Mid-sized packing lines still stack cartons by hand, two people a shift, bending to floor level and lifting above their shoulders. These plants need a cobot palletizer with a box gripper: a robot arm that comes complete with its control cabinet, stands between two pallets and fills one while the other is changed. It must run from a 20 A single-phase circuit and the hall's compressed air.

Cartons stand tightly side by side, so only their tops can be reached, and they always stay upright. A carton must not drop when power or air fails, and the arm must not sink. The hall is dry and dusty, 5 to 40 °C. The site supplies its own laser scanner or light curtain. A stop must remove drive torque through two independent channels. The station may be anchored to the floor.

| Item | Target or limit |
|---|---|
| Load at the tool face | 30 kg |
| Carton | up to 25 kg; typically 440 × 285 × 200 mm |
| Reach, shoulder to wrist | 1,800 mm |
| Pallets | 1,200 × 1,200 × 144 mm, one on each side |
| Top of stack | 1,600 mm above the floor |
| Rate | 6 cartons a minute |
| Tool face | ISO 9409-1-63-4-M6 |
| Supply | 230 V single-phase, 3.9 kW; air at 6 bar |
| Floor outline with anchor points | at most 2.0 × 1.6 m |
| Mass | at most 450 kg |
| Volume | 300 a year |
| Build cost | at most €20,000 |

# The design

**Where the wrist has to go**

I start at the pallet. The lowest carton's top is at 144 + 200 = 344 mm, the highest at 1,600. My gripper, stem and yaw drive put the wrist axis 431 above the carton's top, so the wrist works between 775 and 2,031. The middle is 1,403, and I set the shoulder at 1,416.

With the pallet's end 720 from the slew axis, the far carton's centre lies 500 along and 1,478 out, a radius of 1,560. The tool sits 176 beside the slew axis, which leaves 1,550 in the arm's plane. The lowest layer then needs √(1,550² + 641²) = 1,677 mm, inside the 1,800.

A lifting column would cut that to 1,550. Saving 127 mm of arm doesn't pay for a guide, a screw and a sixth motor under this cost aim, so the pedestal is fixed.

Links of 885 and 915 make up the reach. With the elbow folded 150° they come down to 467, and the inner row needs about 536. To fold that far, the forearm must pass beside the upper arm: their axes are 188 apart, which leaves 72 between the tubes. Pallet stops hold the inner edges at 420, outside the 389 that the shoulder sweeps.

**Five axes**

Upright cartons need slew, shoulder, elbow, a levelling joint and yaw. A sixth axis would only tilt them. Levelling rods would save a motor, but they would have to cross an elbow that folds about 145°, next to the stack. I give levelling its own drive, and the controller slaves it to shoulder and elbow. Swung too far up, the gripper would meet the forearm, so the controller ends that travel 80° from the pose drawn. The highest carton in the far corner needs 36°.

**Torque, joint by joint**

At full stretch the load asks 30 × 9.81 × 1.8 = 530 N m of the shoulder. I estimate 410 for the arm itself, so 940. A 9 N m motor through a 160:1 strain wave gear at 70% gives 1,008; I rate it at 1,000, with a peak of 1,404. The elbow needs about 370, and 4.3 × 160 × 0.7 gives 480.

Slew carries no gravity torque, only inertia, about 150 kg m² stretched out. Its 800 N m peak gives 5.3 rad/s², so 120°/s is reached in 0.4 s. Its bearing must also take the shoulder's peak as tilt. I therefore use a cycloidal reducer whose roller bearing is rated for 2,000 N m.

Levelling and yaw are rated at 72 and 52 N m. A plumb, centred load asks nothing of them at rest.

Each joint has a spring-applied brake on its rotor. At the shoulder 9 × 160 = 1,440 N m holds the arm without power, and at the elbow 800.

**One joint, built in two sizes**

Behind each hollow gear lie a frameless motor, rear bearing, brake, two encoders and a drive board. The three large joints share one rear end and the two wrist joints another, which keeps the number of different parts down. A stainless wire tube runs back from the output through the rotor. It carries the output encoder's ring, and in four joints the harness too.

Housings are T-shaped, with 6 mm walls at the large joints and 5 at the wrist. From billet, the elbow's would start as 209 × 200 × 193 mm, about 22 kg, and most of that would become chips. Die-casting tools are hard to repay at 300 a year. Sand casting in A356-T6 needs only patterns and one core per housing. It asks for 2.5 mm of stock on machined faces, and for seats that can be reached from the three open ends.

Motor cases, flanges and collars are turned from aluminium, rotor shafts from C45. Output flanges are 7075-T6, to be hard anodised where the lip seals run; the model still has them plain. They enter the neighbouring link's socket and are held by radial screws; coiled pins carry the torque. At the elbow four 8 mm pins at 78 mm radius take 800 / 0.078 / 4 = 2,560 N each.

The links are 6061 tubes, Ø126 and Ø106, bonded and screwed onto spigots. The upper one is weakest where it is bored to a 4 mm wall. There the 1,404 N m peak over 45,300 mm³ gives 31 MPa, and three times that at a screw hole is 93. Coming and going, that is ±47, against a fatigue strength of about 97 for 6061-T6.

**Pedestal and cabinet**

The arm must not stand on sheet metal. A 150 × 150 × 10 steel column rises from a 12 mm deck, and its head plate passes through the hood with 2 mm clear all round. Under 940 N m it tilts 0.26 mrad, about 0.5 mm at the wrist. The cabinet skins are then only covers: 2 mm steel, laser-cut and bent, which needs no tooling of its own.

An outrigger beyond the pallets' ends spreads two of the four feet 1,290 mm apart. The feet have anchor lugs, meant to hold the station against the arm's jolts without ballast; the anchors' pull and the lugs' bending are still to be worked out.

**Holding the carton**

Side clamps can't get between cartons, so I grip by vacuum. Two extruded chambers, 246 mm long, carry 36 bellows cups of Ø38 in six rows each. At 0.6 bar on the lips' 33 mm inside diameter, each cup holds about 52 N, 1,870 N in all against 245 N of carton. The surplus is for tape, dust and bad board, and check valves close uncovered cups. Two more rows a chamber would add 0.9 kg and put 30.5 kg on the flange, half a kilo over its rating. Each chamber has its own ejector. The suction valves stay open without power, and non-return valves keep the vacuum if air fails.

**Power, cables and air**

Lifting at full speed takes 940 × 1.75 + 370 × 2.09 = 2,420 W, or about 3,450 W at 70%. A 48 V, 3,500 W supply covers that, and the controller caps the sum of the axes there. The 73 A enters the foot through three 30 A contacts a pole.

Power and control wires run inside the joints. The air can't: two 8 mm tubes need 16 mm, and the wrist's wire tube has a 12 mm bore. They go in a Ø25 hose outside, with slack loops at the joints.

A stop drops two contactors, two torque enables and the brake rail.

**Building and servicing it**

Frame and pedestal are welded and bolted together, the panel is wired, and the shell is lowered over it. Each drive is built as a cartridge on the bench and bolted into its housing from the mouth. The arm is joined from the base outward, the harness is screwed to the boards, and the covers go on last. Four screws later open any joint at its board. The finished arm drops onto two dowels and is held by four M12 screws from below.

**Check against the brief**

- 30 kg at the tool face: met at the elbow, 370 of 480 N m. The shoulder's 940 of 1,000 rests on an estimated arm and an assumed 70%, so it isn't shown until the arm is weighed and the warm drive's torque measured.
- 25 kg carton: open until gripper and hose are weighed. The gripper comes to about 4.6 kg, so the flange sees 29.6. That leaves 0.4 kg for the hose's share, to be weighed.
- Reach: met, 1,800 mm. Pallets and stack: met, 1,677 at the worst corner.
- Six a minute: to be tested. A 115° swing takes about 1.4 s.
- Tool face: met, four M6 on a 63 mm circle, with a Ø40 recess and a 6 mm dowel hole.
- 3.9 kW: to be tested. Drives at their cap, brakes and controls draw about 3,650 W, so the supplies must reach 94% efficiency. 3,900 / 230 = 17 A fits the 20 A circuit if the power factor is near one. Air: the ejectors are made for 6 bar; what regulator and tubes leave of it is to be measured.
- Outline: met, 1,805 × 1,408 mm over the feet's anchor lugs and the outrigger's end caps. The reset and start box on its 6 m lead is extra; the site mounts it outside the guard.
- Mass: estimated at 414 kg without the battery supply, to be weighed.
- Holding without power: met for the arm by its brakes. Carton grip after power or air loss: to be tested, since leaks decide how long it lasts. If air fails, a pressure switch has the carton set down; in a power cut it is jogged down on the battery supply named below, and the grip has to outlast both.
- Two-channel stop: met in the circuit, to be tested.
- Dust and 40 °C: seals, O-rings and filters are there; heat, and a start at 5 °C, are to be tested.
- 300 a year: the chosen processes suit it; hours and capacity for six a week have to be planned.
- Cost: not costed, so €20,000 isn't shown; parts and hours must be priced before release. The fixed pedestal, shared rear ends, sand castings and bent sheet serve it.

Some weak spots stay open. A loaded tool laid level asks 25 × 9.81 × 0.53 = 130 N m of the levelling joint for the carton alone, far over its rating, so the controller forbids it: outside a rescue it keeps a gripped carton within 10° of plumb. A fast loaded swing at full stretch also passes that rating briefly: 25 × 2.09² × 1.8 × 0.53 = 104 N m for the carton, under the 167 peak. How warm that makes the motor at six a minute has to be worked out. No hard stops limit the axes, and that need is missed. Slew, shoulder and elbow must get them, or a control fault could turn the arm on until harness and hose tear; the slew loses a few degrees of its full turn. At full speed the slew's stop has to catch 150 × 2.09² / 2 = 330 J with the motor still pushing. A bare lug that gives 2 mm would take 330 / 0.002 = 165,000 N, far too much for a 6 mm cast wall. Each stop therefore needs a buffer, and its travel and its seats on the castings have to be worked out and tried. The arm has no safety-rated speed limit, so it works by itself only while the site's guard is clear. That guard covers the whole sweep, so one pallet can't be filled while the other is changed: this need is missed too. It takes safety-rated limits on slew, shoulder and elbow, since the arm can also fold over backward to the other pallet, and a guard field for each pallet. No button frees the brakes: a rescue needs power, or a hoist first. Someone pinned in a power cut can't wait for a hoist, so a portable 230 V battery supply of 2,000 W and 1,000 Wh comes in the box. It stands charged outside the guard, beside the wall socket. The mains lead ends in a 32 A plug, which is moved over to it by an adapter lead that stays in its 16 A outlet; key, enabling button and rocker then jog one axis at a time, as they do on mains. The drives lose at most 3,450 − 2,420 = 1,030 W, lifting at 50 mm/s takes 26, and the control and brake supplies give up to 360. At 94% that is about 1,500 W, enough for half an hour. The battery supply adds cost, and starting the station from it has to be tested.

The model below lacks the hard stops and the safety-rated limits on slew, shoulder and elbow, and can't be released without them. The battery supply, its adapter lead and the mains plug are bought complete and aren't drawn.

design.py (build123d, millimetres) builds the pieces and their assembly, and ends with product, the parts list, where each made piece names the folder of its shop programs. Its other words: bodies: what moves as one, the first standing still; joins: how the copies of a body hold; joints: a tree, each at 0 in the pose drawn; after: joints that move first; holds_by: the pair that keeps a setting, or hand, or load; couples: gears, screws, belts and cables; cables: drawn only; order: each copy with the way it comes from, and how far; show: about six seconds of the product at work; stands: false if it is held, hung or bolted down; mounted: what a wall, door or bench holds; yearly: how many are made in a year; spec: the ratings, loads, sizes and flows of such a product; drives: what moves each axis; tools: tool points with their payload. Part 1 of 5:

FILE: design.py
"""Five-axis collaborative carton palletizer on its control cabinet: 30 kg at the flange, 1,800 mm reach."""

import functools
import math
from collections import defaultdict
from dataclasses import dataclass, replace

from build123d import *


# ---------------------------------------------------------------- pose and links
SLEW = -17  # the arm's plane from the cabinet's long axis
LEAN = 20  # upper arm from upright
DROOP = 36.5  # forearm below level
YAW = -4  # gripper from the cabinet's long axis
UPPER_ARM = 885  # shoulder axis to elbow axis
FOREARM = 915  # elbow axis to wrist axis
JOINT_GAP = 1  # between two links that turn on each other
FIT = 0.05  # comes off a spigot in a turned seat
PILOT_PLAY = 0.1  # comes off a spigot in a large or milled seat
TIGHT = 0.095  # added to a PTFE bush or sleeve
BOND = 0.05  # glue line of stators, rotors and wire tubes
LEAD_IN = 0.5  # chamfer on turned edges
EDGE_BREAK = 0.3  # on the cut edges of plates and skins
TUBE_EDGE = 0.3  # chamfer on the wire tubes
K5 = 0.01  # added to a ground bearing seat
PIN_PRESS = 0.05  # a coiled pin is drawn so much thicker than its drilled holes; free, it is 0.2 to 0.6 thicker
SLOT_TRAVEL, SLOT_PLAY = 1, 0.02  # a dowel's room along and across its slot
MOUTH_LEAD = 0.8  # chamfer on milled bores and spigots
STOCK = 2.5  # left on the castings' machined faces

# ---------------------------------------------------------------- screws
PITCH = {3: 0.5, 4: 0.7, 5: 0.8, 6: 1, 8: 1.25, 10: 1.5, 12: 1.75, 16: 2}
CLEAR = {3: 3.4, 4: 4.5, 5: 5.5, 6: 6.6, 8: 9, 10: 11, 12: 13.5}
CAP_HEAD = {3: 5.5, 4: 7, 5: 8.5, 6: 10, 8: 13, 10: 16, 12: 18}
COUNTERBORE = {3: 6.2, 4: 7.6, 5: 9.5, 6: 11, 10: 17.5}
KEY = {3: 2.5, 4: 3, 5: 4, 6: 5, 8: 6, 10: 8, 12: 10}
SUNK_HEAD = 2.24  # ISO 10642 head, in screw diameters
SUNK = 0.4  # countersunk heads lie this far under a round face
CLINCH_HOLE, CLINCH_BODY = 6.4, 8.7  # self-clinching nut M5
PIPE_THREAD, PIPE_PITCH = 9.73, 0.907  # G1/8


@dataclass(frozen=True)
class Tail:
    """What lies behind a joint's gear: motor, rear bearing, brake, encoders, board carrier, board and cover seat"""

    name: str
    screw: int
    stator: float
    air_gap: float  # the stator's bore
    drum: float  # the rotor's bore
    winding: float  # overhang of the end windings
    collar: float  # from the gear's input end to the stack
    case: float  # motor case, outside
    case_bore: float  # round the rear windings
    case_flange: float
    journal: float  # rear bearing, bore
    race: float  # rear bearing, outside
    shaft_bore: float
    flats: float  # across the flats that drive the brake
    tube: float  # wire tube, at its two seats
    tube_body: float
    tube_collar: float  # its shoulder on the output flange
    tube_bore: float
    tube_race: float  # its bearing, outside
    brake: float
    brake_length: float
    brake_pcd: float
    brake_screw: float  # length
    ring: float  # encoder rings
    post_pcd: float
    carrier_bore: float
    carrier_screw: float  # length
    channel: float  # between the carrier's four lands
    pad: tuple  # gap pad under the power stage: length, width, from the axis
    top_post: float  # board to cable plate
    board: float
    wire: float  # harness wires
    phase: float  # motor wires
    notch: float  # their way out of the motor case
    terminal: tuple  # the 48 V screw terminals: from the axis, and to each side
    bus_plug: float  # from these to the two plugs of the control cable
    phase_terminal: tuple  # the motor's screw terminals: pitch, and from the axis
    lug: float  # the wires lie so far above the board
    lead_plug: float  # from the axis to the plugs of brake, thermistor and encoders
    way: float  # from the axis to the cable way round the board
    wall: float  # of the cast housing
    bulkhead: float
    taper: float  # length of the housing's cone
    rebate: float  # under the cover's lip
    rim: float
    boss: float
    boss_in: float  # cover screws from the outside
    cover: float  # height
    cover_floor: float  # under the cover's screw heads
    disc: float  # output flange
    hub: float  # its thickness round the wire tube
    skirt: float
    seal: float  # width
    socket: float  # how deep the output flange enters the next link
    socket_wall: float
    lock_at: float  # radial screws from that link's face
    lock_screw: int
    lock_length: float
    shear: tuple  # radial coiled spring pins between those screws: diameter, length
    pin: tuple  # the dowels that clock gear, motor case and output: diameter, length

    kind = property(lambda t: t.name.capitalize())
    play = property(lambda t: PILOT_PLAY if t is LARGE else FIT)  # of the rear flange's spigots
    carrier_room = property(lambda t: t.brake_length + 2 * (RING_WIDTH + 2))
    carrier = property(lambda t: t.carrier_room + CARRIER_FLOOR + LAND)
    rear_bearing = property(lambda t: (t.journal, t.race, BEARING_WIDTH))
    tube_bearing = property(lambda t: (t.tube, t.tube_race, TUBE_BEARING))


LARGE = Tail("large", 4, stator=115, air_gap=87, drum=72, winding=6.5, collar=8, case=132, case_bore=110, case_flange=6,
             journal=40, race=52, shaft_bore=34, flats=37.5, tube=30, tube_body=32, tube_collar=32, tube_bore=26, tube_race=37,
             brake=104, brake_length=22, brake_pcd=94, brake_screw=30, ring=60, post_pcd=121, carrier_bore=113, carrier_screw=45, channel=73, pad=(70, 26, 34),
             top_post=18, board=140, wire=5, phase=5, notch=20, terminal=(42, 7.5), bus_plug=14, phase_terminal=(24, 52), lug=12, lead_plug=55, way=81,
             wall=6, bulkhead=16, taper=44, rebate=3, rim=9, boss=14, boss_in=12, cover=33, cover_floor=8,
             disc=9, hub=9, skirt=8, seal=6, socket=22, socket_wall=12, lock_at=12, lock_screw=6, lock_length=25, shear=(8, 24), pin=(6, 20))
SMALL = Tail("small", 3, stator=64, air_gap=46, drum=36, winding=4.5, collar=6, case=78, case_bore=60, case_flange=4,
             journal=20, race=32, shaft_bore=17, flats=18.7, tube=15, tube_body=16, tube_collar=20, tube_bore=12, tube_race=21,
             brake=58, brake_length=16, brake_pcd=50, brake_screw=25, ring=34, post_pcd=69, carrier_bore=62, carrier_screw=40, channel=40, pad=(38, 14, 18),
             top_post=12, board=84, wire=3.3, phase=2.4, notch=10, terminal=(24, 5.5), bus_plug=10, phase_terminal=(12.8, 31.5), lug=9, lead_plug=31, way=47,
             wall=5, bulkhead=9, taper=26, rebate=2, rim=7, boss=10, boss_in=9, cover=25, cover_floor=6,
             disc=5, hub=11, skirt=6, seal=4, socket=14, socket_wall=7, lock_at=7, lock_screw=4, lock_length=12, shear=(4, 12), pin=(3, 12))
BEARING_WIDTH, TUBE_BEARING, WAVE_WASHER, REAR_PLATE, REAR_SPIGOT, REAR_RIM = 7, 4, 1, 8, 3, 2
FLANGE_SCREW, FLANGE_FLOOR, POST_STUD, RING_WIDTH, RING_HUB = 12, 3.5, 6, 6, 1.5
CARRIER_FLOOR, LAND, LEAD_SLOT, PAD_SQUEEZE = 5, 3, 12, 0.5
FLANGE_ANGLES, CARRIER_ANGLES, POST_ANGLES = (0, 85, 180, 270), (65, 155, 205, 340), (45, 135, 225, 312)  # uneven, so that each piece goes on one way only
HUB_D, TUBE_COLLAR = 22, 40  # the small output flange's hub, and the length of a small wire tube's collar
BOARD, CABLE_PLATE = 1.6, 1.5  # thicknesses
OUTPUT_PILOT, INPUT_PILOT, COVER_LIP = 2.5, 3, 3
CORD, GROOVE_WIDTH, GROOVE_DEPTH = 1.5, 2, 1.15  # the covers' O-ring
COVER_SCREWS = (30, 150, 210, 330)  # degrees from the neck
MOTOR_LEAD, BRAKE_LEAD, READER_ANGLES = 112, 248, (180, 292)  # where the leads rise to the board, degrees from the neck
MOTOR_PLUG, THERMISTOR_PLUG = 90, 160  # degrees from the neck
LEAD_AT = 7  # the motor's leads leave so far from its case's end
WRIST_TERMINAL, TERMINAL_HOLE = 23, 3.2  # the wrist's fused pair of terminals on the large board, to each side, and the hole under an M3 terminal
READER_FOOT, READER_SCREWS, READER_GAP, READER_PEG = 3, 7.5, 0.5, 2


@dataclass(frozen=True)
class Gear:
    """A hollow reducer with its output bearing, and the barrel round it. z = 0 is its flange's seat, +z the output"""

    size: int
    tail: Tail
    ratio: int
    flange: float
    flange_thick: float
    pcd: float
    count: int
    screw: int
    screw_length: float
    body: float  # in front of the flange
    spigot: float  # behind it
    depth: float
    out: float  # output face, level with the housing's mouth
    input_end: float
    bore: float
    shaft: float
    out_d: float
    out_pcd: float
    out_count: int
    out_screw: int
    out_length: float
    in_d: float
    in_pcd: float
    in_length: float  # rotor shaft screws
    stack: float  # the motor's laminations
    pilot: float  # motor case in the housing
    runner: float  # output flange, where the seal runs
    radius: float  # barrel
    mouth: float  # barrel's radius at its mouth
    brake: str
    in_sink: float = 0  # counterbores for the rotor shaft screws
    shares: int = 0  # the size whose motor and seal it takes

    motor = property(lambda g: g.shares or g.size)
    seat = property(lambda g: -g.tail.case_flange)
    stack_top = property(lambda g: g.input_end - g.tail.collar)
    stack_end = property(lambda g: g.stack_top - g.stack)
    drum_end = property(lambda g: g.stack_end - 1)
    screw_seat = property(lambda g: g.drum_end + g.in_sink)
    case_end = property(lambda g: g.stack_end - g.tail.winding - 6.5)
    plate_back = property(lambda g: g.case_end - REAR_PLATE)
    brake_back = property(lambda g: g.plate_back - g.tail.brake_length)
    shaft_end = property(lambda g: g.brake_back - 1 - RING_WIDTH)
    ring_at = property(lambda g: g.shaft_end - 2)
    board_at = property(lambda g: g.plate_back - g.tail.carrier)
    tube_top = property(lambda g: g.out + g.tail.hub - 2)
    tube_end = property(lambda g: g.board_at + LAND - 0.5)
    tube_length = property(lambda g: g.tube_top - g.tube_end)
    flange_pin = property(lambda g: polar(g.pcd / 2, [180 / g.count]))
    out_pin = property(lambda g: polar(g.out_pcd / 2, [180 / g.out_count]))
    lip_bore = property(lambda g: g.flange + 1)
    seal_bore = property(lambda g: g.flange + 3)


# Strain wave units of stock gear sets and bearings; their flanges, screw circles and dowel slots are ordered to drawing, as the catalogue's housed units don't go into these barrels
G50 = Gear(50, LARGE, 160, flange=190, flange_thick=19, pcd=174, count=14, screw=8, screw_length=40, body=157, spigot=150, depth=46, out=36, input_end=-54, bore=44, shaft=62,
           out_d=134, out_pcd=100, out_count=12, out_screw=10, out_length=20, in_d=70, in_pcd=61, in_length=45, stack=55, pilot=158, runner=176, radius=111, mouth=102.5, brake="Large", in_sink=25)
G40 = Gear(40, LARGE, 160, flange=175, flange_thick=14, pcd=158, count=12, screw=6, screw_length=35, body=140, spigot=140, depth=40, out=30, input_end=-48, bore=46, shaft=55,
           out_d=118, out_pcd=88, out_count=12, out_screw=8, out_length=20, in_d=64, in_pcd=55, in_length=40, stack=25, pilot=146, runner=156, radius=100, mouth=92.5, brake="Light")
G25 = Gear(25, SMALL, 160, flange=103, flange_thick=8, pcd=95, count=16, screw=3, screw_length=20, body=86, spigot=84, depth=28.5, out=21, input_end=-35, bore=21, shaft=30,
           out_d=72, out_pcd=58, out_count=8, out_screw=5, out_length=12, in_d=34, in_pcd=27.5, in_length=30, stack=18, pilot=89, runner=99, radius=58, mouth=56, brake="Small")
G20 = Gear(20, SMALL, 160, flange=95, flange_thick=8, pcd=84, count=12, screw=3, screw_length=20, body=74, spigot=74, depth=25.5, out=19, input_end=-31.5, bore=21, shaft=26,
           out_d=62, out_pcd=46, out_count=8, out_screw=4, out_length=10, in_d=34, in_pcd=27.5, in_length=25, stack=14, pilot=78, runner=88, radius=58, mouth=52.5, brake="Small")
# The slew's cycloidal bearing reducer: its roller bearing takes a tilting moment of 2,000 N m, and so the shoulder's peak torque
G170 = replace(G40, size=170, shares=G40.size, ratio=125, flange_thick=34, screw_length=55, out=50, out_pcd=96, out_screw=10, out_length=25)


@dataclass(frozen=True)
class Housing:
    """A cast T: the barrel along z as its gear lies, the neck along +x."""

    gear: Gear
    length: float  # mouth to the cover's seam
    neck_at: float  # mouth to the neck's axis
    face: float  # barrel's axis to the neck's face
    neck: tuple  # the neck's outline, (radius, x), from inside the barrel to its face
    neck_bore: float
    blend: float

    rim = property(lambda h: h.gear.out - h.length - COVER_LIP)
    neck_z = property(lambda h: h.gear.out - h.neck_at)


COLLAR_D, COLLAR_PCD, COLLAR_SCREWS, COLLAR_PILOT = 168, 150, 12, 130
COLLAR_FLANGE, COLLAR_CONE, COLLAR_FLOOR, COLLAR_STEP, COLLAR_THREAD = 16, 30, 13, 4, 13.5
COLLAR_PIN = (0, COLLAR_PCD / 2)
SPIGOT, SPIGOT_WALL = 42, 6  # inside the link tubes
UPPER_TUBE, FORE_TUBE = 126, 106
TUBE_WALL, TUBE_BOND, TUBE_SKIM = 4, 0.2, 0.5  # the wall where a tube is bored for its spigot, the glue's room, and what the bore takes off
TUBE_SCREW_AT, TUBE_SCREWS = 13, (45, 135, 225, 315)  # under the bands
BAND_WIDTH, BAND_THICK, BAND_SLOT, BAND_SLOTS = 20, 0.8, (2, 10), tuple(range(68, 117, 4))  # the slots that the worm runs in, degrees from the hose
WORM_ANGLE = 45  # from the hose
SADDLE, SADDLE_CROWN, SADDLE_RISE, SADDLE_PLAY = (30, 26, 10), 20, 5, 0.3  # a hose holder's foot; the band runs through it, over a crown so far above the tube

BASE_HOUSING = Housing(G170, 226, 110, 122, ((92, 20), (G50.mouth, 122)), G50.runner, 8)
SHOULDER_HOUSING = Housing(G50, 216, 107, 120, ((96, 35), (COLLAR_D / 2, 120)), COLLAR_PILOT, 6)
ELBOW_HOUSING = Housing(G40, 190, 96, 109, ((94, 25), (COLLAR_D / 2, 109)), COLLAR_PILOT, 6)
PITCH_HOUSING = Housing(G25, 136, 68, 62, ((55, 10), (FORE_TUBE / 2, 62)), FORE_TUBE - 2 * (TUBE_WALL + SPIGOT_WALL), 3)
YAW_HOUSING = Housing(G20, 148, 86, 65, ((55, 10), (G25.mouth - 1, 65)), G25.runner, 3)
FITTING_R, FITTING_AT, FITTING_FACE, FITTING_END, FITTING_ROUND = 92, 91, 97, 95, 70  # the upper arm's elbow end
LOCK_ANGLES = {G50: tuple(range(10, 360, 20)), G40: tuple(range(45, 316, 30)), G25: (45, 75, 105, 135, 225, 255, 285, 315)}  # radial screws
SHEAR_ANGLES = {G50: (20, 60, 120, 160, 200, 240, 300, 340), G40: (60, 120, 240, 300), G25: (60, 120, 240, 300)}  # radial pins, which carry the torque and give where two holes are out of line
COVER_EDGE = {LARGE: 8, SMALL: 5}
COVER_RIBS = {LARGE: (5, 1.8, 3, 11), SMALL: (3, 1, 6, 5)}  # groove's diameter and depth, first groove from the axis, pitch
RIB_COUNT = 6
ELBOW_COVER_WAIST = 85  # half the width of its oval face

# ---------------------------------------------------------------- foot and tool
FOOT_D, FOOT_HEIGHT = 182, 60
FOOT_SINK, FOOT_BORE, FOOT_PCD, FOOT_SCREWS, FOOT_THREAD, FOOT_FLOOR = 3, 116, 150, 8, 20, 13
SOCKET_ANGLE, SOCKET_PITCH, SOCKET_DEPTH, SOCKET_COLLAR = -22.5, 1.5, 12, 4  # the power socket from the cabinet's long axis; both sockets' thread into the foot, and their collar


@dataclass(frozen=True)
class Connector:
    """A round socket in the foot, and its plug. Each size is a diameter with its distances from the foot."""

    name: str
    angle: float  # round the foot from the power socket
    height: float  # above the base plate
    thread: int  # into the foot
    pitch: float  # of the nose
    nose: tuple
    nut: tuple
    body: tuple
    tail: tuple


POWER = Connector("Arm", 0, 13, 20, 1, nose=(23, 16), nut=(27, 7, 25), body=(24, 59), tail=(18, 69))  # M23, six 30 A contacts for 4 mm2
CONTROL = Connector("Control", -45, 18, 16, 0.75, nose=(16, 12), nut=(19, 6, 18), body=(17, 48), tail=(11, 58))  # M16 to IEC 61076-2-106, eight contacts
CONTROL_WAY_AT = 178  # from the slew's axis to the control cable's grommet in the hood
STRAND, STRAND_SPREAD = 3.3, 2.1  # three wires of 4 mm2 make each pole, so far from its middle
RELIEF, RELIEF_AT, RELIEF_ENDS = (20, 6), 104, (-14, 50)  # in the base plate, round the plug's nut
BASE_PLATE, BASE_THICK, PLATE_ROUND = 200, 42, 3
BASE_BOLTS, BASE_THREAD, BASE_DOWELS, BASE_FLOOR = 87, 23, 40, 23
DOWEL, DOWEL_LENGTH, DOWEL_DEPTH, DOWEL_ROOM = 6, 14, 9, 6  # pressed so deep into one piece, with so much room in the other
TOOL_NECK, TOOL_STEP, TOOL_HEIGHT = 96, 18, 32
TOOL_D, TOOL_PCD, TOOL_RECESS, TOOL_RECESS_DEPTH, TOOL_THREAD = 80, 63, 40, 6, 12  # ISO 9409-1-63-4-M6
STEM_D, STEM_LENGTH, STEM_FLANGE, STEM_CONE, STEM_CONE_D = 36, 217, 10, 36, 50
STEM_PCD, STEM_SINK, STEM_THREAD, STEM_BORE, STEM_HOLLOW, STEM_DOWEL = 23, 3, 15, 25, 185, 6
STEM_PIN, STEM_PIN_DEPTH = (14, 0), 7  # clocks the bridge plate
STEM_POINT = STEM_BORE / 2 * math.tan(math.radians(20))  # of the drill
BRIDGE = (210, 130, 10)
BRIDGE_WINDOW, BRIDGE_WINDOW_AT = (66, 84, 8), 61
CHAMBER = (130, 246, 50)  # each of the two vacuum chambers
CHAMBER_WALL, CHAMBER_FLOOR, CHAMBER_RIB, RIB_AT, PORT_IN = 3, 5, (11, 12), 30, 6
BRIDGE_ROW, CHAMBER_THREAD, PORT_THREAD = 55, 7.5, 12
END_CAP, CAP_PANEL, CAP_PANEL_ROUND = 9, (42, 18, 2), 4
GASKET, SPACER, SPACER_D, CAP_POCKET = 1.5, 1, 6.5, (100, 30, 9, 5)  # the caps are drawn down on spacers
CUP_D, CUP_HEIGHT, CUP_PITCH, CUP_ROWS = 38, 39, (43, 42), (3, 6)  # two more rows would overload the flange
EJECTOR, EJECTOR_AT, EJECTOR_PORT = (76, 26, 14), 97, 10
EJECTOR_RING = 13  # bore of the O-ring round its vacuum port
CARTON = (285, 440, 200)
HOSE, HOSE_LIFT = 25, 46  # the outer hose, and its axis above a link tube
STRAPS, STRAP_WIDTH, STRAP_EYE, STRAP_ANGLE = (53, 150), 30, 34, 150  # down the stem; the hose's eye from its axis
STRAP_FLARE = 6  # the eye opens so far outward at its top, where the hose bends away
HOSE_BEND, HOSE_LEAN = 80, 30  # the radius and angle of that bend, which clears the stem's flange
BAND_AT = 13.5  # from a tube's end

# ---------------------------------------------------------------- cabinet
TOP, DECK_TOP, HALF = 1200, 150, 180
SEAM, END_SEAM, END = -105, 132, 323
FRONT, SLOPE, SLOPE_DROP = -880, 30, 180  # operator's end
SHEET, BEND, HEM, RETURN, LEDGE = 2, 2, 22, 18, 28  # thickness, inside radius, foot flange, edge return, top flange
SEAM_GAP = 1
FOOT_LINE = HALF + 13  # the screws in the foot flanges
SIDE_SCREWS, COVER_FOOT_SCREWS, END_SCREWS, FRONT_SCREWS = (-840, -620, -300, -140), (-70, 70), (170, 285), (-120, 120)
LEDGE_LINE = HALF - 16
VENT, VENT_AT, VENT_SLATS = 156, (-314, 1075), 14
VENT_LATCH, VENT_GRIP = (54, -67, 40, 13), (30, 20, 4)  # in the grille's lower strip: the slide's recess (x, y, size), and the finger notch
VENT_CUT, INLET_DROP = 128, 250  # the air comes in low, so far under the door's middle
LAMP_D, LAMP_AT = 54, (-402, 105)
OPERATOR_D, PANEL_HOLE = 22, 22.3  # 22 mm operators to IEC 60947-5-1
PANEL_NUTS = {22: (1.5, 27), 20: (1.5, 24), 19: (1, 22), 18: (1, 24)}  # pitch, across flats
DOOR_CUT, DOOR_AT, DOOR_LAP, DOOR_DEPTH = (600, 700), (-490, 590), 20, 14
DOOR_SEAL = (4.5, 15, 17.5)  # from the door's edge, width, free height
HINGE_D, HINGE_LENGTH, HINGE_SPREAD, LOCK_D, LOCK_IN = 14, 80, 250, 19, 42
SCREEN, SCREEN_CUT, SCREEN_AT, BUTTONS_AT, BUTTON_PITCH = (320, 240), (275, 195), 220, 52, 70  # on the console
CUT_PLAY = 1  # a cut-out is so much wider than the screen, fan or filter in it
SWITCH_Z = 900  # main switch
GATE_BOX, GATE_BOX_Y, GATE_PITCH, GATE_GLAND_Z = (70, 150, 55), -260, 45, 260  # reset, start and a second emergency stop, for the outside of the site's guard
COIL_X, COIL_R, COIL_TURNS = -1130, 120, 7.25  # its 6 m lead, coiled as delivered
END_PORTS, GLAND_D = ((10, 595), (10, 505), (10, 430), (10, 355)), 20  # air, signals of pallet sensors and conveyor, mains, guard
SUPPLY_D, SIGNAL_D, SIGNAL_WAYS = 10, 4, (-4.6, 0, 4.6)  # what the glands grip
BOX, BOX_AT = (140, 110, 75), (188, -45)  # hose outlet box
BOX_FOOT, BOX_WAY, BOX_WAY_AT = 20, 60, (182, -58)  # its feet, and the hole in the hood under it
BOX_SCREWS = ((BOX[0] / 2 + 12, -35), (BOX[0] / 2 + 12, 35), (-35, BOX[1] / 2 + 12), (35, BOX[1] / 2 + 12))
OUTLET_AT, OUTLET_SCREWS = (2, 37), ((35, 26), (57, 26))  # on the box's front, x and z
PLUG_WAY, PLUG_WAY_AT = 36, -4  # a gap in the box's left wall, so that it goes on over the arm's plug
CLIP_SCREW, CLIP_EYE = (-65, -88), (-80, -118, 16)  # the hose's clip on the base plate
CLIP_HEADS, CLIP_FACE = 9, 20.5  # the two screws that close it: from its axis, up and down and to the front
PENDANT, PENDANT_AT, GROMMET_AT, GROMMET_D = (72, 42, 28), (-262, 85), (-204, 20), 12
RAIL, RAIL_WALL, RAIL_ROUND = 80, 6, 12
DECK, DECK_HALF, DECK_FRONT = 12, 205, -910
BEAM_AT, BEAM_LENGTH, CROSS_AT = 760, 1400, (-860, -170, 170)  # outrigger and cross members
PAD, PAD_THICK, FOOT_INSET, STUD, ANCHOR_AT = 56, 20, 55, 16, 75  # levelling feet
COLUMN, COLUMN_WALL, COLUMN_ROUND = 150, 10, 20
SOLE, SOLE_THICK, SOLE_BOLTS = 300, 25, 116
HEAD, HEAD_THICK, HEAD_PROUD, HEAD_ROUND = 210, 25, 4, 5
HEAD_GAP = 2
PALLET_Y, PALLET_STOPS, TUBE_CAP = 420, (0, 560), 4  # the stops keep each pallet's edge outside the 389 that the shoulder sweeps, and its inner row within reach
SENSOR_Y, SENSOR_D, SENSOR_LENGTH, SENSOR_BACK, SENSOR_WINDOW = PALLET_Y + 50, 18, 85, 10, 24  # in the outrigger, looking at a pallet's corner block
PANEL, PANEL_AT, PANEL_SHEET, PANEL_FOOT = (640, 800), (-490, -140), 3, 45  # mounting panel
PANEL_SCREWS = (-260, 0, 260)
GUSSET, GUSSET_FOOT, GUSSET_LINE, GUSSET_SCREWS = 200, 29, 14, (65, 125, 185)  # its side flanges at the deck, their feet, and the screws in these
PANEL_UNITS = {  # x and z on the panel, width, height, depth
    "Robot controller": (-165, 680, 230, 160, 90), "Drive supply": (165, 625, 178, 278, 64), "Brake chopper": (-185, 505, 180, 70, 45),
    "Line filter": (-220, 150, 110, 60, 45), "Filter regulator": (60, 150, 50, 130, 55), "Pre-charge resistor": (200, 150, 65, 47, 26)}
UNIT_EAR, TERMINAL_DEPTH = 8, 6
DIN_Z, DIN_LENGTH, DIN_SCREWS = (295, 415), 540, (-255, 0, 255)  # two top-hat rails 35 x 7.5 to EN 60715
RAIL_UNITS = {  # the rail, places along it, width, height, depth
    "Circuit breaker": (0, (-228,), 36, 85, 70), "Control supply": (0, (-172,), 55, 120, 110), "Brake supply": (0, (-112,), 45, 120, 110), "Safety relay": (0, (-20,), 112.5, 100, 110),
    "Drive breaker": (0, (65,), 27, 85, 70), "Contactor": (0, (115, 170), 45, 80, 90), "Pre-charge relay": (0, (225,), 22.5, 80, 70),
    "Terminal row": (1, (-30,), 48, 55, 45), "Plus block": (1, (130,), 45, 70, 50), "Minus block": (1, (200,), 45, 70, 50)}
CONTROL_CORES = "logic brakes brakes enable-A enable-B CAN-H CAN-L 0V"  # of the arm's control cable
TERMINALS = {  # each unit's rows of terminals, the upper one first; those of one name are joined inside it. A1 and A2 are a coil, 21 and 22 a mirror contact
    "Robot controller": ("+24 0V CAN-H CAN-L CAN-0V safety screen left right lamp-1 lamp-2 pallet-1 pallet-2 conveyor pressure ejector-1 ejector-2",),
    "Drive supply": ("mains +48 0V",), "Brake chopper": ("+48 0V",), "Line filter": ("out out out in",), "Filter regulator": ("in switch out out",), "Pre-charge resistor": ("in out",),
    "Circuit breaker": ("in", "out"), "Control supply": ("+24 +24 +24 0V 0V 0V", "mains"), "Brake supply": ("+48 +48 0V 0V", "mains"),
    "Safety relay": ("+24 0V stop guard key gate pendant controller brakes brakes enable-A enable-B", "coil-1 0V coil-2 0V coil-3 0V test feedback +48"),
    "Drive breaker": ("in", "out"), "Contactor": ("A1 in in 21", "A2 out out 22"), "Pre-charge relay": ("A1 in 21", "A2 out 22"),
    "Terminal row": (CONTROL_CORES, CONTROL_CORES), "Plus block": ("+48 +48 +48", "+48 +48 +48"), "Minus block": ("0V 0V 0V", "0V 0V 0V 0V")}
EARTH_AT, EARTH_STUD_Z = (-100, 150), 440  # earth bar on the panel, and the height of the studs

# ---------------------------------------------------------------- where the axes lie, in the arm's frame
X, Y, Z = Vector(1, 0, 0), Vector(0, 1, 0), Vector(0, 0, 1)
UP_ARM = Vector(math.sin(math.radians(LEAN)), 0, math.cos(math.radians(LEAN)))
OUT_ARM = Vector(math.cos(math.radians(DROOP)), 0, -math.sin(math.radians(DROOP)))
BASE_TOP = TOP + HEAD_PROUD + BASE_THICK
UPPER_Y = BASE_HOUSING.face + JOINT_GAP + SHOULDER_HOUSING.neck_at
FORE_Y = UPPER_Y - FITTING_AT - JOINT_GAP - ELBOW_HOUSING.neck_at
TOOL_Y = FORE_Y + PITCH_HOUSING.neck_at + JOINT_GAP + YAW_HOUSING.face
SHOULDER = Z * (BASE_TOP + FOOT_HEIGHT + BASE_HOUSING.neck_at)
ELBOW = SHOULDER + UP_ARM * UPPER_ARM
WRIST = ELBOW + OUT_ARM * FOREARM
UPPER_LENGTH = UPPER_ARM - SHOULDER_HOUSING.face - FITTING_FACE - 2 * COLLAR_CONE
FORE_LENGTH = FOREARM - ELBOW_HOUSING.face - PITCH_HOUSING.face - COLLAR_CONE
FITTING_Z = G40.out + JOINT_GAP + FITTING_AT
SLOPE_RUN = SLOPE_DROP / math.tan(math.radians(SLOPE))
RAIL_Y, RAIL_Z = DECK_HALF - RAIL / 2, DECK_TOP - DECK - RAIL / 2
RAIL_LENGTH = BEAM_AT - RAIL / 2 - DECK_FRONT
CROSS_LENGTH = 2 * RAIL_Y - RAIL
STOP_LENGTH = PALLET_Y - TUBE_CAP - DECK_HALF
COLUMN_LENGTH = TOP + HEAD_PROUD - HEAD_THICK - DECK_TOP - SOLE_THICK
LOW = (Align.CENTER, Align.CENTER, Align.MIN)
HIGH = (Align.CENTER, Align.CENTER, Align.MAX)


# ---------------------------------------------------------------- sketch helpers
def polar(radius, angles):
    return [(radius * math.cos(math.radians(a)), radius * math.sin(math.radians(a))) for a in angles]


def circle(pcd, count, start=0):
    return polar(pcd / 2, [start + 360 * k / count for k in range(count)])


def corners(x, y):
    return [(x, y), (-x, y), (-x, -y), (x, -y)]


def outline(points, plane=Plane.XZ):
    """A closed sketch through (u, v) or (u, v, corner radius)."""
    with BuildSketch() as flat:
        with BuildLine():
            Polyline(*[p[:2] for p in points], close=True)
        make_face()
        for u, v, radius in (p for p in points if len(p) > 2):
            fillet(flat.vertices().sort_by_distance((u, v, 0))[0], radius)
    return plane * flat.sketch


def broken(points, size=LEAD_IN):
    """The same half section with a lead-in chamfer on each square outside corner."""
    turn = sum(a[0] * b[1] - b[0] * a[1] for a, b in zip(points, points[1:] + points[:1]))
    out = []
    for before, at, after in zip(points[-1:] + points, points, points[1:] + points[:1]):
        a, b = Vector(before) - Vector(at), Vector(after) - Vector(at)
        if at[0] > 0 and min(a.length, b.length) > 2.4 * size and b.normalized().cross(a.normalized()).Z * math.copysign(1, turn) > 0.99:
            out += [tuple(Vector(at) + way.normalized() * size)[:2] for way in (a, b)]
        else:
            out.append(at)
    return out


def band(inner, outer, low, high):
    """The half section of a ring, by its diameters."""
    return [(inner / 2, low), (outer / 2, low), (outer / 2, high), (inner / 2, high)]


def steps_down(top, *steps):
    """The half section of a bore that opens at top and goes down in (diameter, floor) steps, with a lead-in at its mouth."""
    way, radius = math.copysign(1, steps[0][1] - top), steps[0][0] / 2
    points, level = [(0, top), (radius + MOUTH_LEAD, top)], top + way * MOUTH_LEAD
    for diameter, floor in steps:
        points += [(diameter / 2, level), (diameter / 2, floor)]
        level = floor
    return points + [(0, level)]


def folded(points, plane, thick=SHEET, radius=BEND):
    """The section of a bent sheet: one face follows the points, the metal lies to their left."""
    path = [Vector(p) for p in points]
    ways = [(b - a).normalized() for a, b in zip(path, path[1:])]
    near, far = [], []
    for at, before, after in zip(path, ways[:1] + ways, ways + ways[-1:]):
        side, turn = Z.cross(before + after) / (1 + before.dot(after)), before.cross(after).Z
        radii = ((radius + thick,), (radius,)) if turn > 1e-6 else ((radius,), (radius + thick,)) if turn < -1e-6 else ((), ())
        near.append((at.X, at.Y, *radii[0]))
        far.append((*tuple(at + side * thick)[:2], *radii[1]))
    return outline(near + far[::-1], plane)


def deburred(blank):
    """The piece with its long cut edges broken. Round holes stay square, as clinch nuts need."""
    with BuildPart() as piece:
        add(blank)
        sides = defaultdict(list)
        for face in piece.faces():
            for edge in face.edges().filter_by(GeomType.LINE):
                sides[edge].append(face.normal_at(edge @ 0.5))
        chamfer([edge for edge, normals in sides.items() if edge.length > 20 and normals[0].dot(normals[-1]) < 0.5], EDGE_BREAK)
    return piece.part


def drill_depth(size, thread):
    return thread + 1.7 * PITCH[size]


def tapped(size, thread):
    """A blind thread with its tap drill's run-on, at each current location."""
    Cylinder(size / 2, thread, align=HIGH, mode=Mode.SUBTRACT)
    Cylinder((size - PITCH[size]) / 2, drill_depth(size, thread), align=HIGH, mode=Mode.SUBTRACT)


def reamed(d, depth):
    """A dowel's hole, at each current location."""
    Cylinder(d / 2, depth, align=HIGH, mode=Mode.SUBTRACT)


def dowel_slot(d, place, depth):
    """A radial slot below place: the dowel in it sets the angle, and leaves the centring to the pilot"""
    at = place.position
    with BuildSketch(Plane(at, x_dir=(at.X, at.Y, 0), z_dir=Plane(place).z_dir)) as slot:
        SlotCenterToCenter(SLOT_TRAVEL, d + SLOT_PLAY)
    extrude(slot.sketch, -depth, mode=Mode.SUBTRACT)


def sunk_d(size):
    return SUNK_HEAD * size + 2 * SUNK


def countersunk(size, depth):
    """A clearance hole for an ISO 10642 screw, at each current location."""
    Cylinder(CLEAR[size] / 2, depth, align=HIGH, mode=Mode.SUBTRACT)
    with Locations((0, 0, 1)):
        Cone(CLEAR[size] / 2, sunk_d(size) / 2 + 1, (sunk_d(size) - CLEAR[size]) / 2 + 1, align=HIGH, mode=Mode.SUBTRACT)


def spokes(plane, radius, height, angles):
    """Places on a round face about the plane's normal, each looking outward."""
    ways = [plane.x_dir * u + plane.y_dir * v for u, v in polar(1, angles)]
    return [Plane(plane.origin + plane.z_dir * height + way * radius, x_dir=plane.z_dir, z_dir=way).location for way in ways]


def at_height(points, z):
    return [Pos(x, y, z) for x, y in points]


def from_below(points, z):
    return [Pos(x, y, z) * Rot(180, 0, 0) for x, y in points]


# ---------------------------------------------------------------- cast housings
def neck_plane(z, x=0):
    """Square to a neck's axis; its x runs along the barrel."""
    return Plane((x, 0, z), x_dir=Z, z_dir=X)


def turn_neck(points, z, mode=Mode.ADD):
    """Revolves (radius, x) about the neck's axis."""
    revolve(outline(points, Plane((0, 0, z), x_dir=-Z, z_dir=-Y)), Axis((0, 0, z), X), mode=mode)


def saddle(part, radius):
    """The edges where a neck meets its barrel."""
    return [e for e in part.edges() if e.geom_type not in (GeomType.LINE, GeomType.CIRCLE) and e.center().X > 0.1 * radius]


@functools.cache
def housing_skin(h):
    g = h.gear
    with BuildPart() as skin:
        revolve(outline([(0, g.out), (g.mouth, g.out), (g.radius, g.out - g.tail.taper, 0.6 * g.radius), (g.radius, h.rim), (0, h.rim)]))
        turn_neck([(0, h.neck[0][1]), *h.neck, (0, h.face)], h.neck_z)
        fillet(saddle(skin.part, g.radius), h.blend)
    return skin.part


def neck_throat(h):
    """The neck's bore as cast: a socket leaves a shoulder for the flange that enters it."""
    return h.neck_bore - {PITCH_HOUSING: 0, YAW_HOUSING: 2 * STOCK}.get(h, 2 * STOCK + 1)


def neck_reach(h):
    return h.face + SPIGOT * (h is PITCH_HOUSING)


def cover_screws(g):
    return polar(g.radius - g.tail.boss_in, COVER_SCREWS)


@functools.cache
def housing_room(h):
    """What the sand core leaves hollow"""
    g, t = h.gear, h.gear.tail
    inner, back, rim = g.radius - t.wall, g.seat - t.bulkhead, g.radius - t.rim
    lip, pilot, over = g.lip_bore / 2 - STOCK, g.pilot / 2 - STOCK, 2 * STOCK
    with BuildPart() as room:
        turn_neck(band(0, neck_throat(h), 0.4 * g.radius, neck_reach(h) + over), h.neck_z)
        with Locations((0, 0, back)):  # the barrel's wall runs on round the gear
            Cylinder(inner + 2, 3 * g.out - back, align=LOW, mode=Mode.SUBTRACT)
        if h.neck_bore == COLLAR_PILOT:
            fillet(saddle(room.part, g.radius), 4)
        revolve(outline([(0, g.out + over), (lip, g.out + over), (lip, g.seat + STOCK, 2), (pilot, g.seat + STOCK), (pilot, back - 1), (inner, back - 3, 4),
                         (inner, h.rim + 3 * t.rim), (rim, h.rim + t.rim), (rim, h.rim - over), (0, h.rim - over)]))
        for x, y in cover_screws(g):
            with Locations((x, y, h.rim - over)):
                Cylinder(t.boss / 2, over + 4 * t.screw, align=LOW, mode=Mode.SUBTRACT)
            with Locations((x, y, h.rim + 4 * t.screw)):
                Cone(t.boss / 2, t.boss / 5, t.boss / 2, align=LOW, mode=Mode.SUBTRACT)
    return room.part


def groove_radius(g):
    return g.radius - g.tail.rebate - 2.5


def cover_thread(g):
    return 2 * g.tail.screw + 2


def collar_screws():
    return circle(COLLAR_PCD, COLLAR_SCREWS, 15)


def spigot_d(tube):
    return tube - 2 * TUBE_WALL - TUBE_BOND


def pin_proud(t):
    """How far the dowel in a motor case's flange stands out on each side."""
    return (t.pin[1] - t.case_flange) / 2


def joint_housing(h, takes=None):
    """takes: the gear whose output flange the neck holds; the others carry a link tube."""
    g, t = h.gear, h.gear.tail
    with BuildPart() as housing:
        add(housing_skin(h))
        if h is PITCH_HOUSING:
            turn_neck(broken(band(0, spigot_d(FORE_TUBE), h.face - 2, neck_reach(h)), MOUTH_LEAD), h.neck_z)
        add(housing_room(h), mode=Mode.SUBTRACT)
        # seal seat, room for the gear's flange, and the motor case's pilot
        revolve(outline(steps_down(g.out, (g.seal_bore, g.out - t.seal - 1), (g.lip_bore, g.seat), (g.pilot, g.seat - t.bulkhead - 3))), mode=Mode.SUBTRACT)
        with Locations(*at_height(circle(g.pcd, g.count), g.seat)):
            Cylinder(g.screw / 2, t.bulkhead + 4, align=HIGH, mode=Mode.SUBTRACT)
        with Locations(*at_height(g.flange_pin, g.seat)):
            reamed(t.pin[0], pin_proud(t) + 1)
        # cover seat
        revolve(outline(band(2 * (g.radius - t.rebate) - PILOT_PLAY, 2 * g.radius + 2, h.rim, h.rim + COVER_LIP)), mode=Mode.SUBTRACT)
        revolve(outline(band(2 * groove_radius(g) - GROOVE_WIDTH, 2 * groove_radius(g) + GROOVE_WIDTH, h.rim, h.rim + GROOVE_DEPTH)), mode=Mode.SUBTRACT)
        with Locations(*from_below(cover_screws(g), h.rim)):
            tapped(t.screw, cover_thread(g))
        # neck
        if takes:
            turn_neck(steps_down(h.face, (h.neck_bore, h.face - takes.tail.socket)), h.neck_z, Mode.SUBTRACT)
            with Locations(*lock_places(h, takes)):
                countersunk(takes.tail.lock_screw, neck_radius(h, takes) - h.neck_bore / 2 + 1)
            with Locations(*lock_places(h, takes, SHEAR_ANGLES)):
                Hole(takes.tail.shear[0] / 2, neck_radius(h, takes) - h.neck_bore / 2 + 1)
        elif h is PITCH_HOUSING:
            with Locations(*spokes(neck_plane(h.neck_z, h.face), spigot_d(FORE_TUBE) / 2, TUBE_SCREW_AT, TUBE_SCREWS)):
                Cylinder(2.5, SPIGOT_WALL + 1, align=HIGH, mode=Mode.SUBTRACT)
        else:
            collar_seat(h.neck_z, h.face)
    return housing.part


def neck_radius(h, takes):
    (r0, x0), (r1, x1) = h.neck[-2][:2], h.neck[-1]
    return r1 + (r0 - r1) * takes.tail.lock_at / (x1 - x0)


def lock_places(h, takes, angles=LOCK_ANGLES):
    return spokes(neck_plane(h.neck_z, h.face), neck_radius(h, takes), -takes.tail.lock_at, angles[takes])


def collar_seat(z, face):
    turn_neck(steps_down(face, (COLLAR_PILOT, face - COLLAR_STEP - 1)), z, Mode.SUBTRACT)
    with Locations(*[neck_plane(z, face).location * Pos(u, v) for u, v in collar_screws()]):
        tapped(6, COLLAR_THREAD)
    with Locations(neck_plane(z, face).location * Pos(COLLAR_PIN)):
        reamed(DOWEL, DOWEL_DEPTH)


def make_base_housing():
    return joint_housing(BASE_HOUSING, G50)


def make_shoulder_housing():
    return joint_housing(SHOULDER_HOUSING)


def make_elbow_housing():
    return joint_housing(ELBOW_HOUSING)


def make_pitch_housing():
    return joint_housing(PITCH_HOUSING)


def make_yaw_housing():
    return joint_housing(YAW_HOUSING, G25)


FITTING_MOUTH = G40.out + JOINT_GAP


@functools.cache
def fitting_skin():
    end = FITTING_Z + FITTING_END
    with BuildPart() as skin:
        revolve(outline([(0, FITTING_MOUTH), (FITTING_R, FITTING_MOUTH), (FITTING_R, end, FITTING_ROUND), (0, end)]))
        turn_neck([(0, 5), (COLLAR_D / 2 + 4, 5), (COLLAR_D / 2, FITTING_FACE), (0, FITTING_FACE)], FITTING_Z)
    return skin.part


@functools.cache
def fitting_room():
    inner, end, throat, over = FITTING_R - LARGE.wall, FITTING_Z + FITTING_END - LARGE.wall, G40.runner / 2 - STOCK - 0.5, 2 * STOCK
    ring, flange = FITTING_MOUTH + LARGE.socket + 4, FITTING_FACE - 18
    with BuildPart() as room:
        revolve(outline([(0, FITTING_MOUTH - over), (throat, FITTING_MOUTH - over), (throat, ring), (inner, ring + 16, 10), (inner, end, FITTING_ROUND - LARGE.wall), (0, end)]))
        turn_neck([(0, 10), (COLLAR_D / 2 - 4, 10), (COLLAR_D / 2 - 6, flange - 30), (COLLAR_PILOT / 2 - STOCK - 0.5, flange - 6),
                   (COLLAR_PILOT / 2 - STOCK - 0.5, FITTING_FACE + over), (0, FITTING_FACE + over)], FITTING_Z)
    return room.part


def fitting_locks(angles=LOCK_ANGLES):
    return spokes(Plane.XY, FITTING_R, FITTING_MOUTH + LARGE.lock_at, angles[G40])


def make_elbow_fitting():
    with BuildPart() as fitting:
        add(fitting_skin())
        add(fitting_room(), mode=Mode.SUBTRACT)
        revolve(outline(steps_down(FITTING_MOUTH, (G40.runner, FITTING_MOUTH + LARGE.socket))), mode=Mode.SUBTRACT)
        with Locations(*fitting_locks()):
            countersunk(LARGE.lock_screw, FITTING_R - G40.runner / 2 + 1)
        with Locations(*fitting_locks(SHEAR_ANGLES)):
            Hole(LARGE.shear[0] / 2, FITTING_R - G40.runner / 2 + 1)
        collar_seat(FITTING_Z, FITTING_FACE)
    return fitting.part


# ---------------------------------------------------------------- joint covers
def dome(radius, low, length, waist, high, edge):
    """Round from low to the seat, oval or round at high, with a rounded top edge."""
    with BuildPart() as solid:
        if waist < length:
            with BuildSketch(Plane.XY.offset(low)):
                Circle(radius)
            with BuildSketch():
                Circle(radius + (radius - length) * low / (high - low))
            with BuildSketch(Plane.XY.offset(high)):
                Ellipse(length, waist)
            loft(ruled=True)
        else:
            revolve(outline([(0, low), (radius, low), (length, high), (0, high)]))
        fillet(solid.edges().group_by(Axis.Z)[-1], edge)
    return solid.part


def rib_lines(t):
    return [COVER_RIBS[t][2] + k * COVER_RIBS[t][3] for k in range(RIB_COUNT)]


COVER_STOCK = -COVER_LIP - STOCK  # a cover's lip as cast


@functools.cache
def cover_skin(g, waist):
    t, top = g.tail, g.radius - 1
    groove, deep = COVER_RIBS[t][:2]
    with BuildPart() as skin:
        add(dome(g.radius, COVER_STOCK, top, waist or top, t.cover, COVER_EDGE[t]))
        with Locations(*[(x, 0, t.cover + groove / 2 - deep) for x in rib_lines(t)]):  # the grooves between the cooling ribs
            Cylinder(groove / 2, 2 * g.radius, rotation=(90, 0, 0), mode=Mode.SUBTRACT)
    return skin.part


@functools.cache
def cover_room(g, waist):
    """Its four screw bosses run into the wall"""
    t, low = g.tail, COVER_STOCK - 1
    with BuildPart() as room:
        add(dome(g.radius - t.rim + 1.5, low, g.radius - t.rim, (waist or g.radius - 1) - t.rim + 1, t.cover - t.wall + 1, COVER_EDGE[t] - 2))
        for angle in COVER_SCREWS:
            with BuildSketch(Plane.XY.offset(low)):
                with Locations(*polar(g.radius - t.boss_in + 5, [angle])):
                    SlotCenterToCenter(10, t.boss - 2, rotation=angle)
            extrude(amount=t.cover - low, taper=-1.5, mode=Mode.SUBTRACT)
    return room.part


def joint_cover(g, waist=0):
    t = g.tail
    with BuildPart() as cover:
        add(cover_skin(g, waist))
        add(cover_room(g, waist), mode=Mode.SUBTRACT)
        with Locations((0, 0, -COVER_LIP + 0.2)):
            Cylinder(g.radius + 1, 2 * STOCK, align=HIGH, mode=Mode.SUBTRACT)
        Cylinder(g.radius - t.rebate, 2 * COVER_LIP, align=HIGH, mode=Mode.SUBTRACT)
        with Locations(*at_height(cover_screws(g), t.cover_floor)):
            Cylinder(COUNTERBORE[t.screw] / 2, t.cover, align=LOW, mode=Mode.SUBTRACT)
            Cylinder(CLEAR[t.screw] / 2, t.cover, align=HIGH, mode=Mode.SUBTRACT)
    return cover.part


def make_base_cover():
    return joint_cover(G170)


def make_shoulder_cover():
    return joint_cover(G50)


def make_elbow_cover():
    return joint_cover(G40, ELBOW_COVER_WAIST)


def make_wrist_cover():
    return joint_cover(G20)


# ---------------------------------------------------------------- turned pieces of the joints
def motor_case_section(g):
    t, pilot, stator, step = g.tail, (g.pilot - PILOT_PLAY) / 2, (g.tail.stator + BOND) / 2, -g.depth - 1.5
    rear = [(pilot, step - 4), (t.case / 2, step - 9), (t.case / 2, g.case_end)] if t.case < g.pilot else [(pilot, g.case_end)]
    return broken([(g.spigot / 2, 0), (g.flange / 2, 0), (g.flange / 2, g.seat), (pilot, g.seat), *rear, (t.case_bore / 2, g.case_end),
                   (t.case_bore / 2, g.stack_end), (stator, g.stack_end), (stator, step), (g.spigot / 2, step)])


def lead_notch(t):
    """Width and depth of the motor lead's way out of its case."""
    return t.notch, math.ceil(LEAD_AT + t.phase / 2 + 0.5)


def on_rim(t, angles):
    return polar(t.post_pcd / 2, angles)


CASE_THREAD = FLANGE_SCREW - FLANGE_FLOOR + 1.5


def motor_case(g):
    t = g.tail
    with BuildPart() as case:
        revolve(outline(motor_case_section(g)))
        with PolarLocations(g.pcd / 2, g.count):
            Cylinder(CLEAR[g.screw] / 2, t.case_flange, align=HIGH, mode=Mode.SUBTRACT)
        with Locations(*g.flange_pin):
            reamed(t.pin[0], t.case_flange)
        with Locations(*from_below(on_rim(t, FLANGE_ANGLES), g.case_end)):
            tapped(t.screw, CASE_THREAD)
        with Locations(Pos(0, 0, g.case_end) * Rot(0, 0, MOTOR_LEAD)):
            Box(t.case, *lead_notch(t), align=(Align.MIN, Align.CENTER, Align.MIN), mode=Mode.SUBTRACT)
    return case.part


def make_motor_case_50():
    return motor_case(G50)


def make_motor_case_40():
    return motor_case(G40)


def make_motor_case_25():
    return motor_case(G25)


def make_motor_case_20():
    return motor_case(G20)


def tail_d(t):
    return t.journal - 0.5


def journal_d(t):
    return t.journal + K5


def rotor_shaft_section(g, grinding=0):
    t, top, race = g.tail, g.input_end + INPUT_PILOT, g.case_end + REAR_SPIGOT
    head, drum, shoulder, journal, tail = t.drum / 2 + 2.5, (t.drum - BOND) / 2, 0.54 * t.journal, journal_d(t) / 2 + grinding, (tail_d(t) - FIT) / 2
    return broken([(g.in_d / 2, top), (head, top), (head, g.stack_top), (drum, g.stack_top), (drum, g.drum_end), (shoulder, g.drum_end), (shoulder, race),
                   (journal, race), (journal, race - BEARING_WIDTH - 0.5), (tail, race - BEARING_WIDTH - 1.5), (tail, g.shaft_end),
                   (t.shaft_bore / 2, g.shaft_end), (t.shaft_bore / 2, g.input_end), (g.in_d / 2, g.input_end)], 0.3)


def rotor_shaft(g):
    t = g.tail
    with BuildPart() as shaft:
        revolve(outline(rotor_shaft_section(g)))
        with Locations(*at_height(circle(g.in_pcd, 6), g.screw_seat)):
            Cylinder(CLEAR[t.screw] / 2, g.input_end - g.screw_seat, align=LOW, mode=Mode.SUBTRACT)
            Cylinder(COUNTERBORE[t.screw] / 2, g.in_sink + 1, align=HIGH, mode=Mode.SUBTRACT)
        with Locations(*[(side * ((t.flats - FIT) / 2 + 2), 0, g.plate_back - 1) for side in (-1, 1)]):  # flats for the brake's hub
            Box(4, t.journal, t.carrier, align=HIGH, mode=Mode.SUBTRACT)
    return shaft.part


def make_rotor_shaft_50():
    return rotor_shaft(G50)

def make_rotor_shaft_40():
    return rotor_shaft(G40)


def make_rotor_shaft_25():
    return rotor_shaft(G25)


def make_rotor_shaft_20():
    return rotor_shaft(G20)


def rear_flange_section(t):
    """z = 0 lies on the motor case's end. The rim on its back centres the brake inside and the board carrier outside."""
    spigot, floor, edge = (t.case_bore - t.play) / 2, REAR_SPIGOT - BEARING_WIDTH - WAVE_WASHER, t.case / 2 - 0.25
    outer, inner, top = (t.carrier_bore - t.play) / 2, (t.brake + FIT) / 2, -REAR_PLATE - REAR_RIM
    return broken([(t.race / 2, REAR_SPIGOT), (spigot, REAR_SPIGOT), (spigot, 0), (edge, 0), (edge, -REAR_PLATE), (outer, -REAR_PLATE), (outer, top), (inner, top), (inner, -REAR_PLATE),
                   (t.race / 2 - 2.5, -REAR_PLATE), (t.race / 2 - 2.5, floor), (t.race / 2, floor)])


def lead_way(t):
    """From the axis to the middle of the round notch in which the motor's leads lie while the cartridge goes into its housing."""
    return (t.carrier_bore + t.notch + 1) / 2


def rear_flange(t):
    with BuildPart() as flange:
        revolve(outline(rear_flange_section(t)))
        with Locations(*at_height(on_rim(t, FLANGE_ANGLES), -FLANGE_FLOOR)):
            Hole(CLEAR[t.screw] / 2)
            Cylinder(COUNTERBORE[t.screw] / 2, REAR_PLATE, align=HIGH, mode=Mode.SUBTRACT)
        with Locations(*on_rim(t, CARRIER_ANGLES), *circle(t.brake_pcd, 3)):
            Hole(t.screw / 2)
        with BuildSketch():
            with Locations(*polar(lead_way(t) + t.notch / 2, [MOTOR_LEAD])):
                SlotCenterToCenter(t.notch, t.notch, rotation=MOTOR_LEAD)
        extrude(amount=-REAR_PLATE, mode=Mode.SUBTRACT)
    return flange.part


def make_large_rear_flange():
    return rear_flange(LARGE)


def make_small_rear_flange():
    return rear_flange(SMALL)


def carrier_section(t):
    """z = 0 lies on the rear flange's back."""
    edge = t.case / 2 - 0.25
    return broken([(t.carrier_bore / 2, 0), (edge, 0), (edge, -t.carrier), (t.tube_race / 2, -t.carrier), (t.tube_race / 2, -t.carrier_room), (t.carrier_bore / 2, -t.carrier_room)])


def carrier_head(t):
    """Where the heads of its screws bear."""
    return LAND + t.screw + 0.5 - t.carrier


def slot_depth(t):
    return t.carrier_room - 3


def board_carrier(t):
    """A cup over brake and encoders. Its floor holds the wire tube's bearing, and leads the power stage's heat to the motor case and the housing."""
    with BuildPart() as carrier:
        revolve(outline(carrier_section(t)))
        with Locations((0, 0, -t.carrier)):  # two crossed channels leave four lands for the board
            Box(t.case, t.channel, LAND, align=LOW, mode=Mode.SUBTRACT)
            Box(t.channel, t.case, LAND, align=LOW, mode=Mode.SUBTRACT)
        with Locations(*from_below(on_rim(t, POST_ANGLES), -t.carrier)):
            tapped(t.screw, POST_STUD)
        with Locations(*at_height(on_rim(t, CARRIER_ANGLES), carrier_head(t))):
            Hole(CLEAR[t.screw] / 2)
            Cylinder(COUNTERBORE[t.screw] / 2, t.carrier, align=HIGH, mode=Mode.SUBTRACT)
        with Locations(*[Rot(0, 0, angle) for angle in (BRAKE_LEAD, *READER_ANGLES)]):
            Box(t.case, LEAD_SLOT, slot_depth(t), align=(Align.MIN, Align.CENTER, Align.MAX), mode=Mode.SUBTRACT)
    return carrier.part


def make_large_board_carrier():
    return board_carrier(LARGE)


def make_small_board_carrier():
    return board_carrier(SMALL)


def output_section(g, beyond):
    """What every output piece shares: the wire tube's seat, the pilot on the gear, and the skirt that the seal runs on."""
    t, tube, skirt = g.tail, (g.tail.tube + BOND) / 2, g.out - g.tail.skirt
    return broken([(t.tube_bore / 2, g.tube_top + 0.5), (tube, g.tube_top + 0.5), (tube, g.out), (g.out_d / 2, g.out), (g.out_d / 2, g.out - OUTPUT_PILOT),
                   (g.body / 2 + 1, g.out - OUTPUT_PILOT), (g.body / 2 + 1, skirt), ((g.runner - PILOT_PLAY) / 2, skirt), *beyond])


def output_flange_section(g):
    t, end = g.tail, g.out + JOINT_GAP + g.tail.socket
    inner = g.runner / 2 - t.socket_wall
    return output_section(g, [((g.runner - PILOT_PLAY) / 2, end), (inner, end), (inner, g.out + t.hub), (t.tube_bore / 2, g.out + t.hub)])


def flange_locks(g, angles=LOCK_ANGLES):
    return spokes(Plane.XY, g.runner / 2, g.out + JOINT_GAP + g.tail.lock_at, angles[g])


def output_pin(g, turn=0):
    """Where the dowel is pressed into the piece that the gear's output carries."""
    return Rot(0, 0, turn) * from_below(g.out_pin, g.out)[0]


def screw_channel(g):
    """Round the hub of a small output flange: its inner and outer diameter."""
    return HUB_D, g.runner - 2 * g.tail.socket_wall


def output_flange(g):
    t, pin = g.tail, g.tail.shear[0] / 2
    with BuildPart() as flange:
        revolve(outline(output_flange_section(g)))
        if t.hub > t.disc:
            revolve(outline(band(*screw_channel(g), g.out + t.disc, g.out + t.hub)), mode=Mode.SUBTRACT)
        with PolarLocations(g.out_pcd / 2, g.out_count):
            Hole(CLEAR[g.out_screw] / 2)
        with Locations(*flange_locks(g)):
            Hole(t.lock_screw / 2, t.socket_wall + 1)
        with Locations(*flange_locks(g, SHEAR_ANGLES)):
            CounterSinkHole(pin, pin + LEAD_IN, t.socket_wall + 1, 90)
        with Locations(output_pin(g)):
            reamed(t.pin[0], t.disc)
    return flange.part


def make_output_flange_50():
    return output_flange(G50)


def make_output_flange_40():
    return output_flange(G40)


def make_output_flange_25():
    return output_flange(G25)


FOOT_END = G170.out + FOOT_HEIGHT + FOOT_SINK
FOOT_SOCKETS = {c: spokes(Plane.XY, FOOT_D / 2, G170.out + FOOT_HEIGHT - c.height, [c.angle])[0] for c in (POWER, CONTROL)}
FOOT_BOLTS = circle(FOOT_PCD, FOOT_SCREWS, 180 / FOOT_SCREWS)
FOOT_PIN = (-FOOT_PCD / 2, 0)


def foot_section():
    g, outer, top, floor = G170, (FOOT_D - PILOT_PLAY) / 2, G170.out + JOINT_GAP, G170.out + FOOT_FLOOR
    sleeve, seat = LARGE.tube / 2 + 3, g.out + LARGE.hub
    return output_section(g, [((g.runner - PILOT_PLAY) / 2, top), (outer, top), (outer, FOOT_END), (FOOT_BORE / 2, FOOT_END), (FOOT_BORE / 2, floor),
                              (sleeve, floor), (sleeve, seat), (LARGE.tube_bore / 2, seat)])


def make_foot():
    with BuildPart() as foot:
        revolve(outline(foot_section()))
        with PolarLocations(G170.out_pcd / 2, G170.out_count):
            Hole(CLEAR[G170.out_screw] / 2)
        with Locations(*at_height(FOOT_BOLTS, FOOT_END)):
            tapped(10, FOOT_THREAD)
        with Locations((*FOOT_PIN, FOOT_END)):
            reamed(DOWEL, DOWEL_DEPTH)
        with Locations(output_pin(G170)):
            reamed(LARGE.pin[0], LARGE.disc)
        for c, place in FOOT_SOCKETS.items():  # M20 x 1.5 and M16 x 1.5
            with Locations(place):
                Hole(c.thread / 2, (FOOT_D - FOOT_BORE) / 2 + 2)
    return foot.part


TOOL_FACE = G20.out + TOOL_HEIGHT
TOOL_FLOOR = G20.out + SMALL.disc
TOOL_TURN = 180 / G20.out_count  # the gear's screws lie between the tool's
TOOL_BOLTS, TOOL_SCREWS = circle(TOOL_PCD, 4, 45), circle(G20.out_pcd, G20.out_count, TOOL_TURN)


def tool_flange_section():
    top, step, floor = G20.out + JOINT_GAP, G20.out + TOOL_STEP, TOOL_FACE - TOOL_RECESS_DEPTH
    return output_section(G20, [((G20.runner - PILOT_PLAY) / 2, top), (TOOL_NECK / 2, top), (TOOL_NECK / 2, step), (TOOL_D / 2, step), (TOOL_D / 2, TOOL_FACE),
                                (TOOL_RECESS / 2, TOOL_FACE), (TOOL_RECESS / 2, floor), (SMALL.tube_bore / 2, floor)])


def make_tool_flange():
    with BuildPart() as flange:
        revolve(outline(tool_flange_section()))
        with Locations(*at_height(TOOL_SCREWS, TOOL_FLOOR)):
            Hole(CLEAR[G20.out_screw] / 2)
            Cylinder(COUNTERBORE[G20.out_screw] / 2, TOOL_HEIGHT, align=LOW, mode=Mode.SUBTRACT)
        with Locations(*at_height(TOOL_BOLTS, TOOL_FACE)):  # ISO 9409-1-63-4-M6
            tapped(6, TOOL_THREAD)
        with Locations((TOOL_PCD / 2, 0, TOOL_FACE)):
            reamed(DOWEL, DOWEL_DEPTH)
        with Locations(output_pin(G20, TOOL_TURN)):
            reamed(SMALL.pin[0], SMALL.disc)
    return flange.part
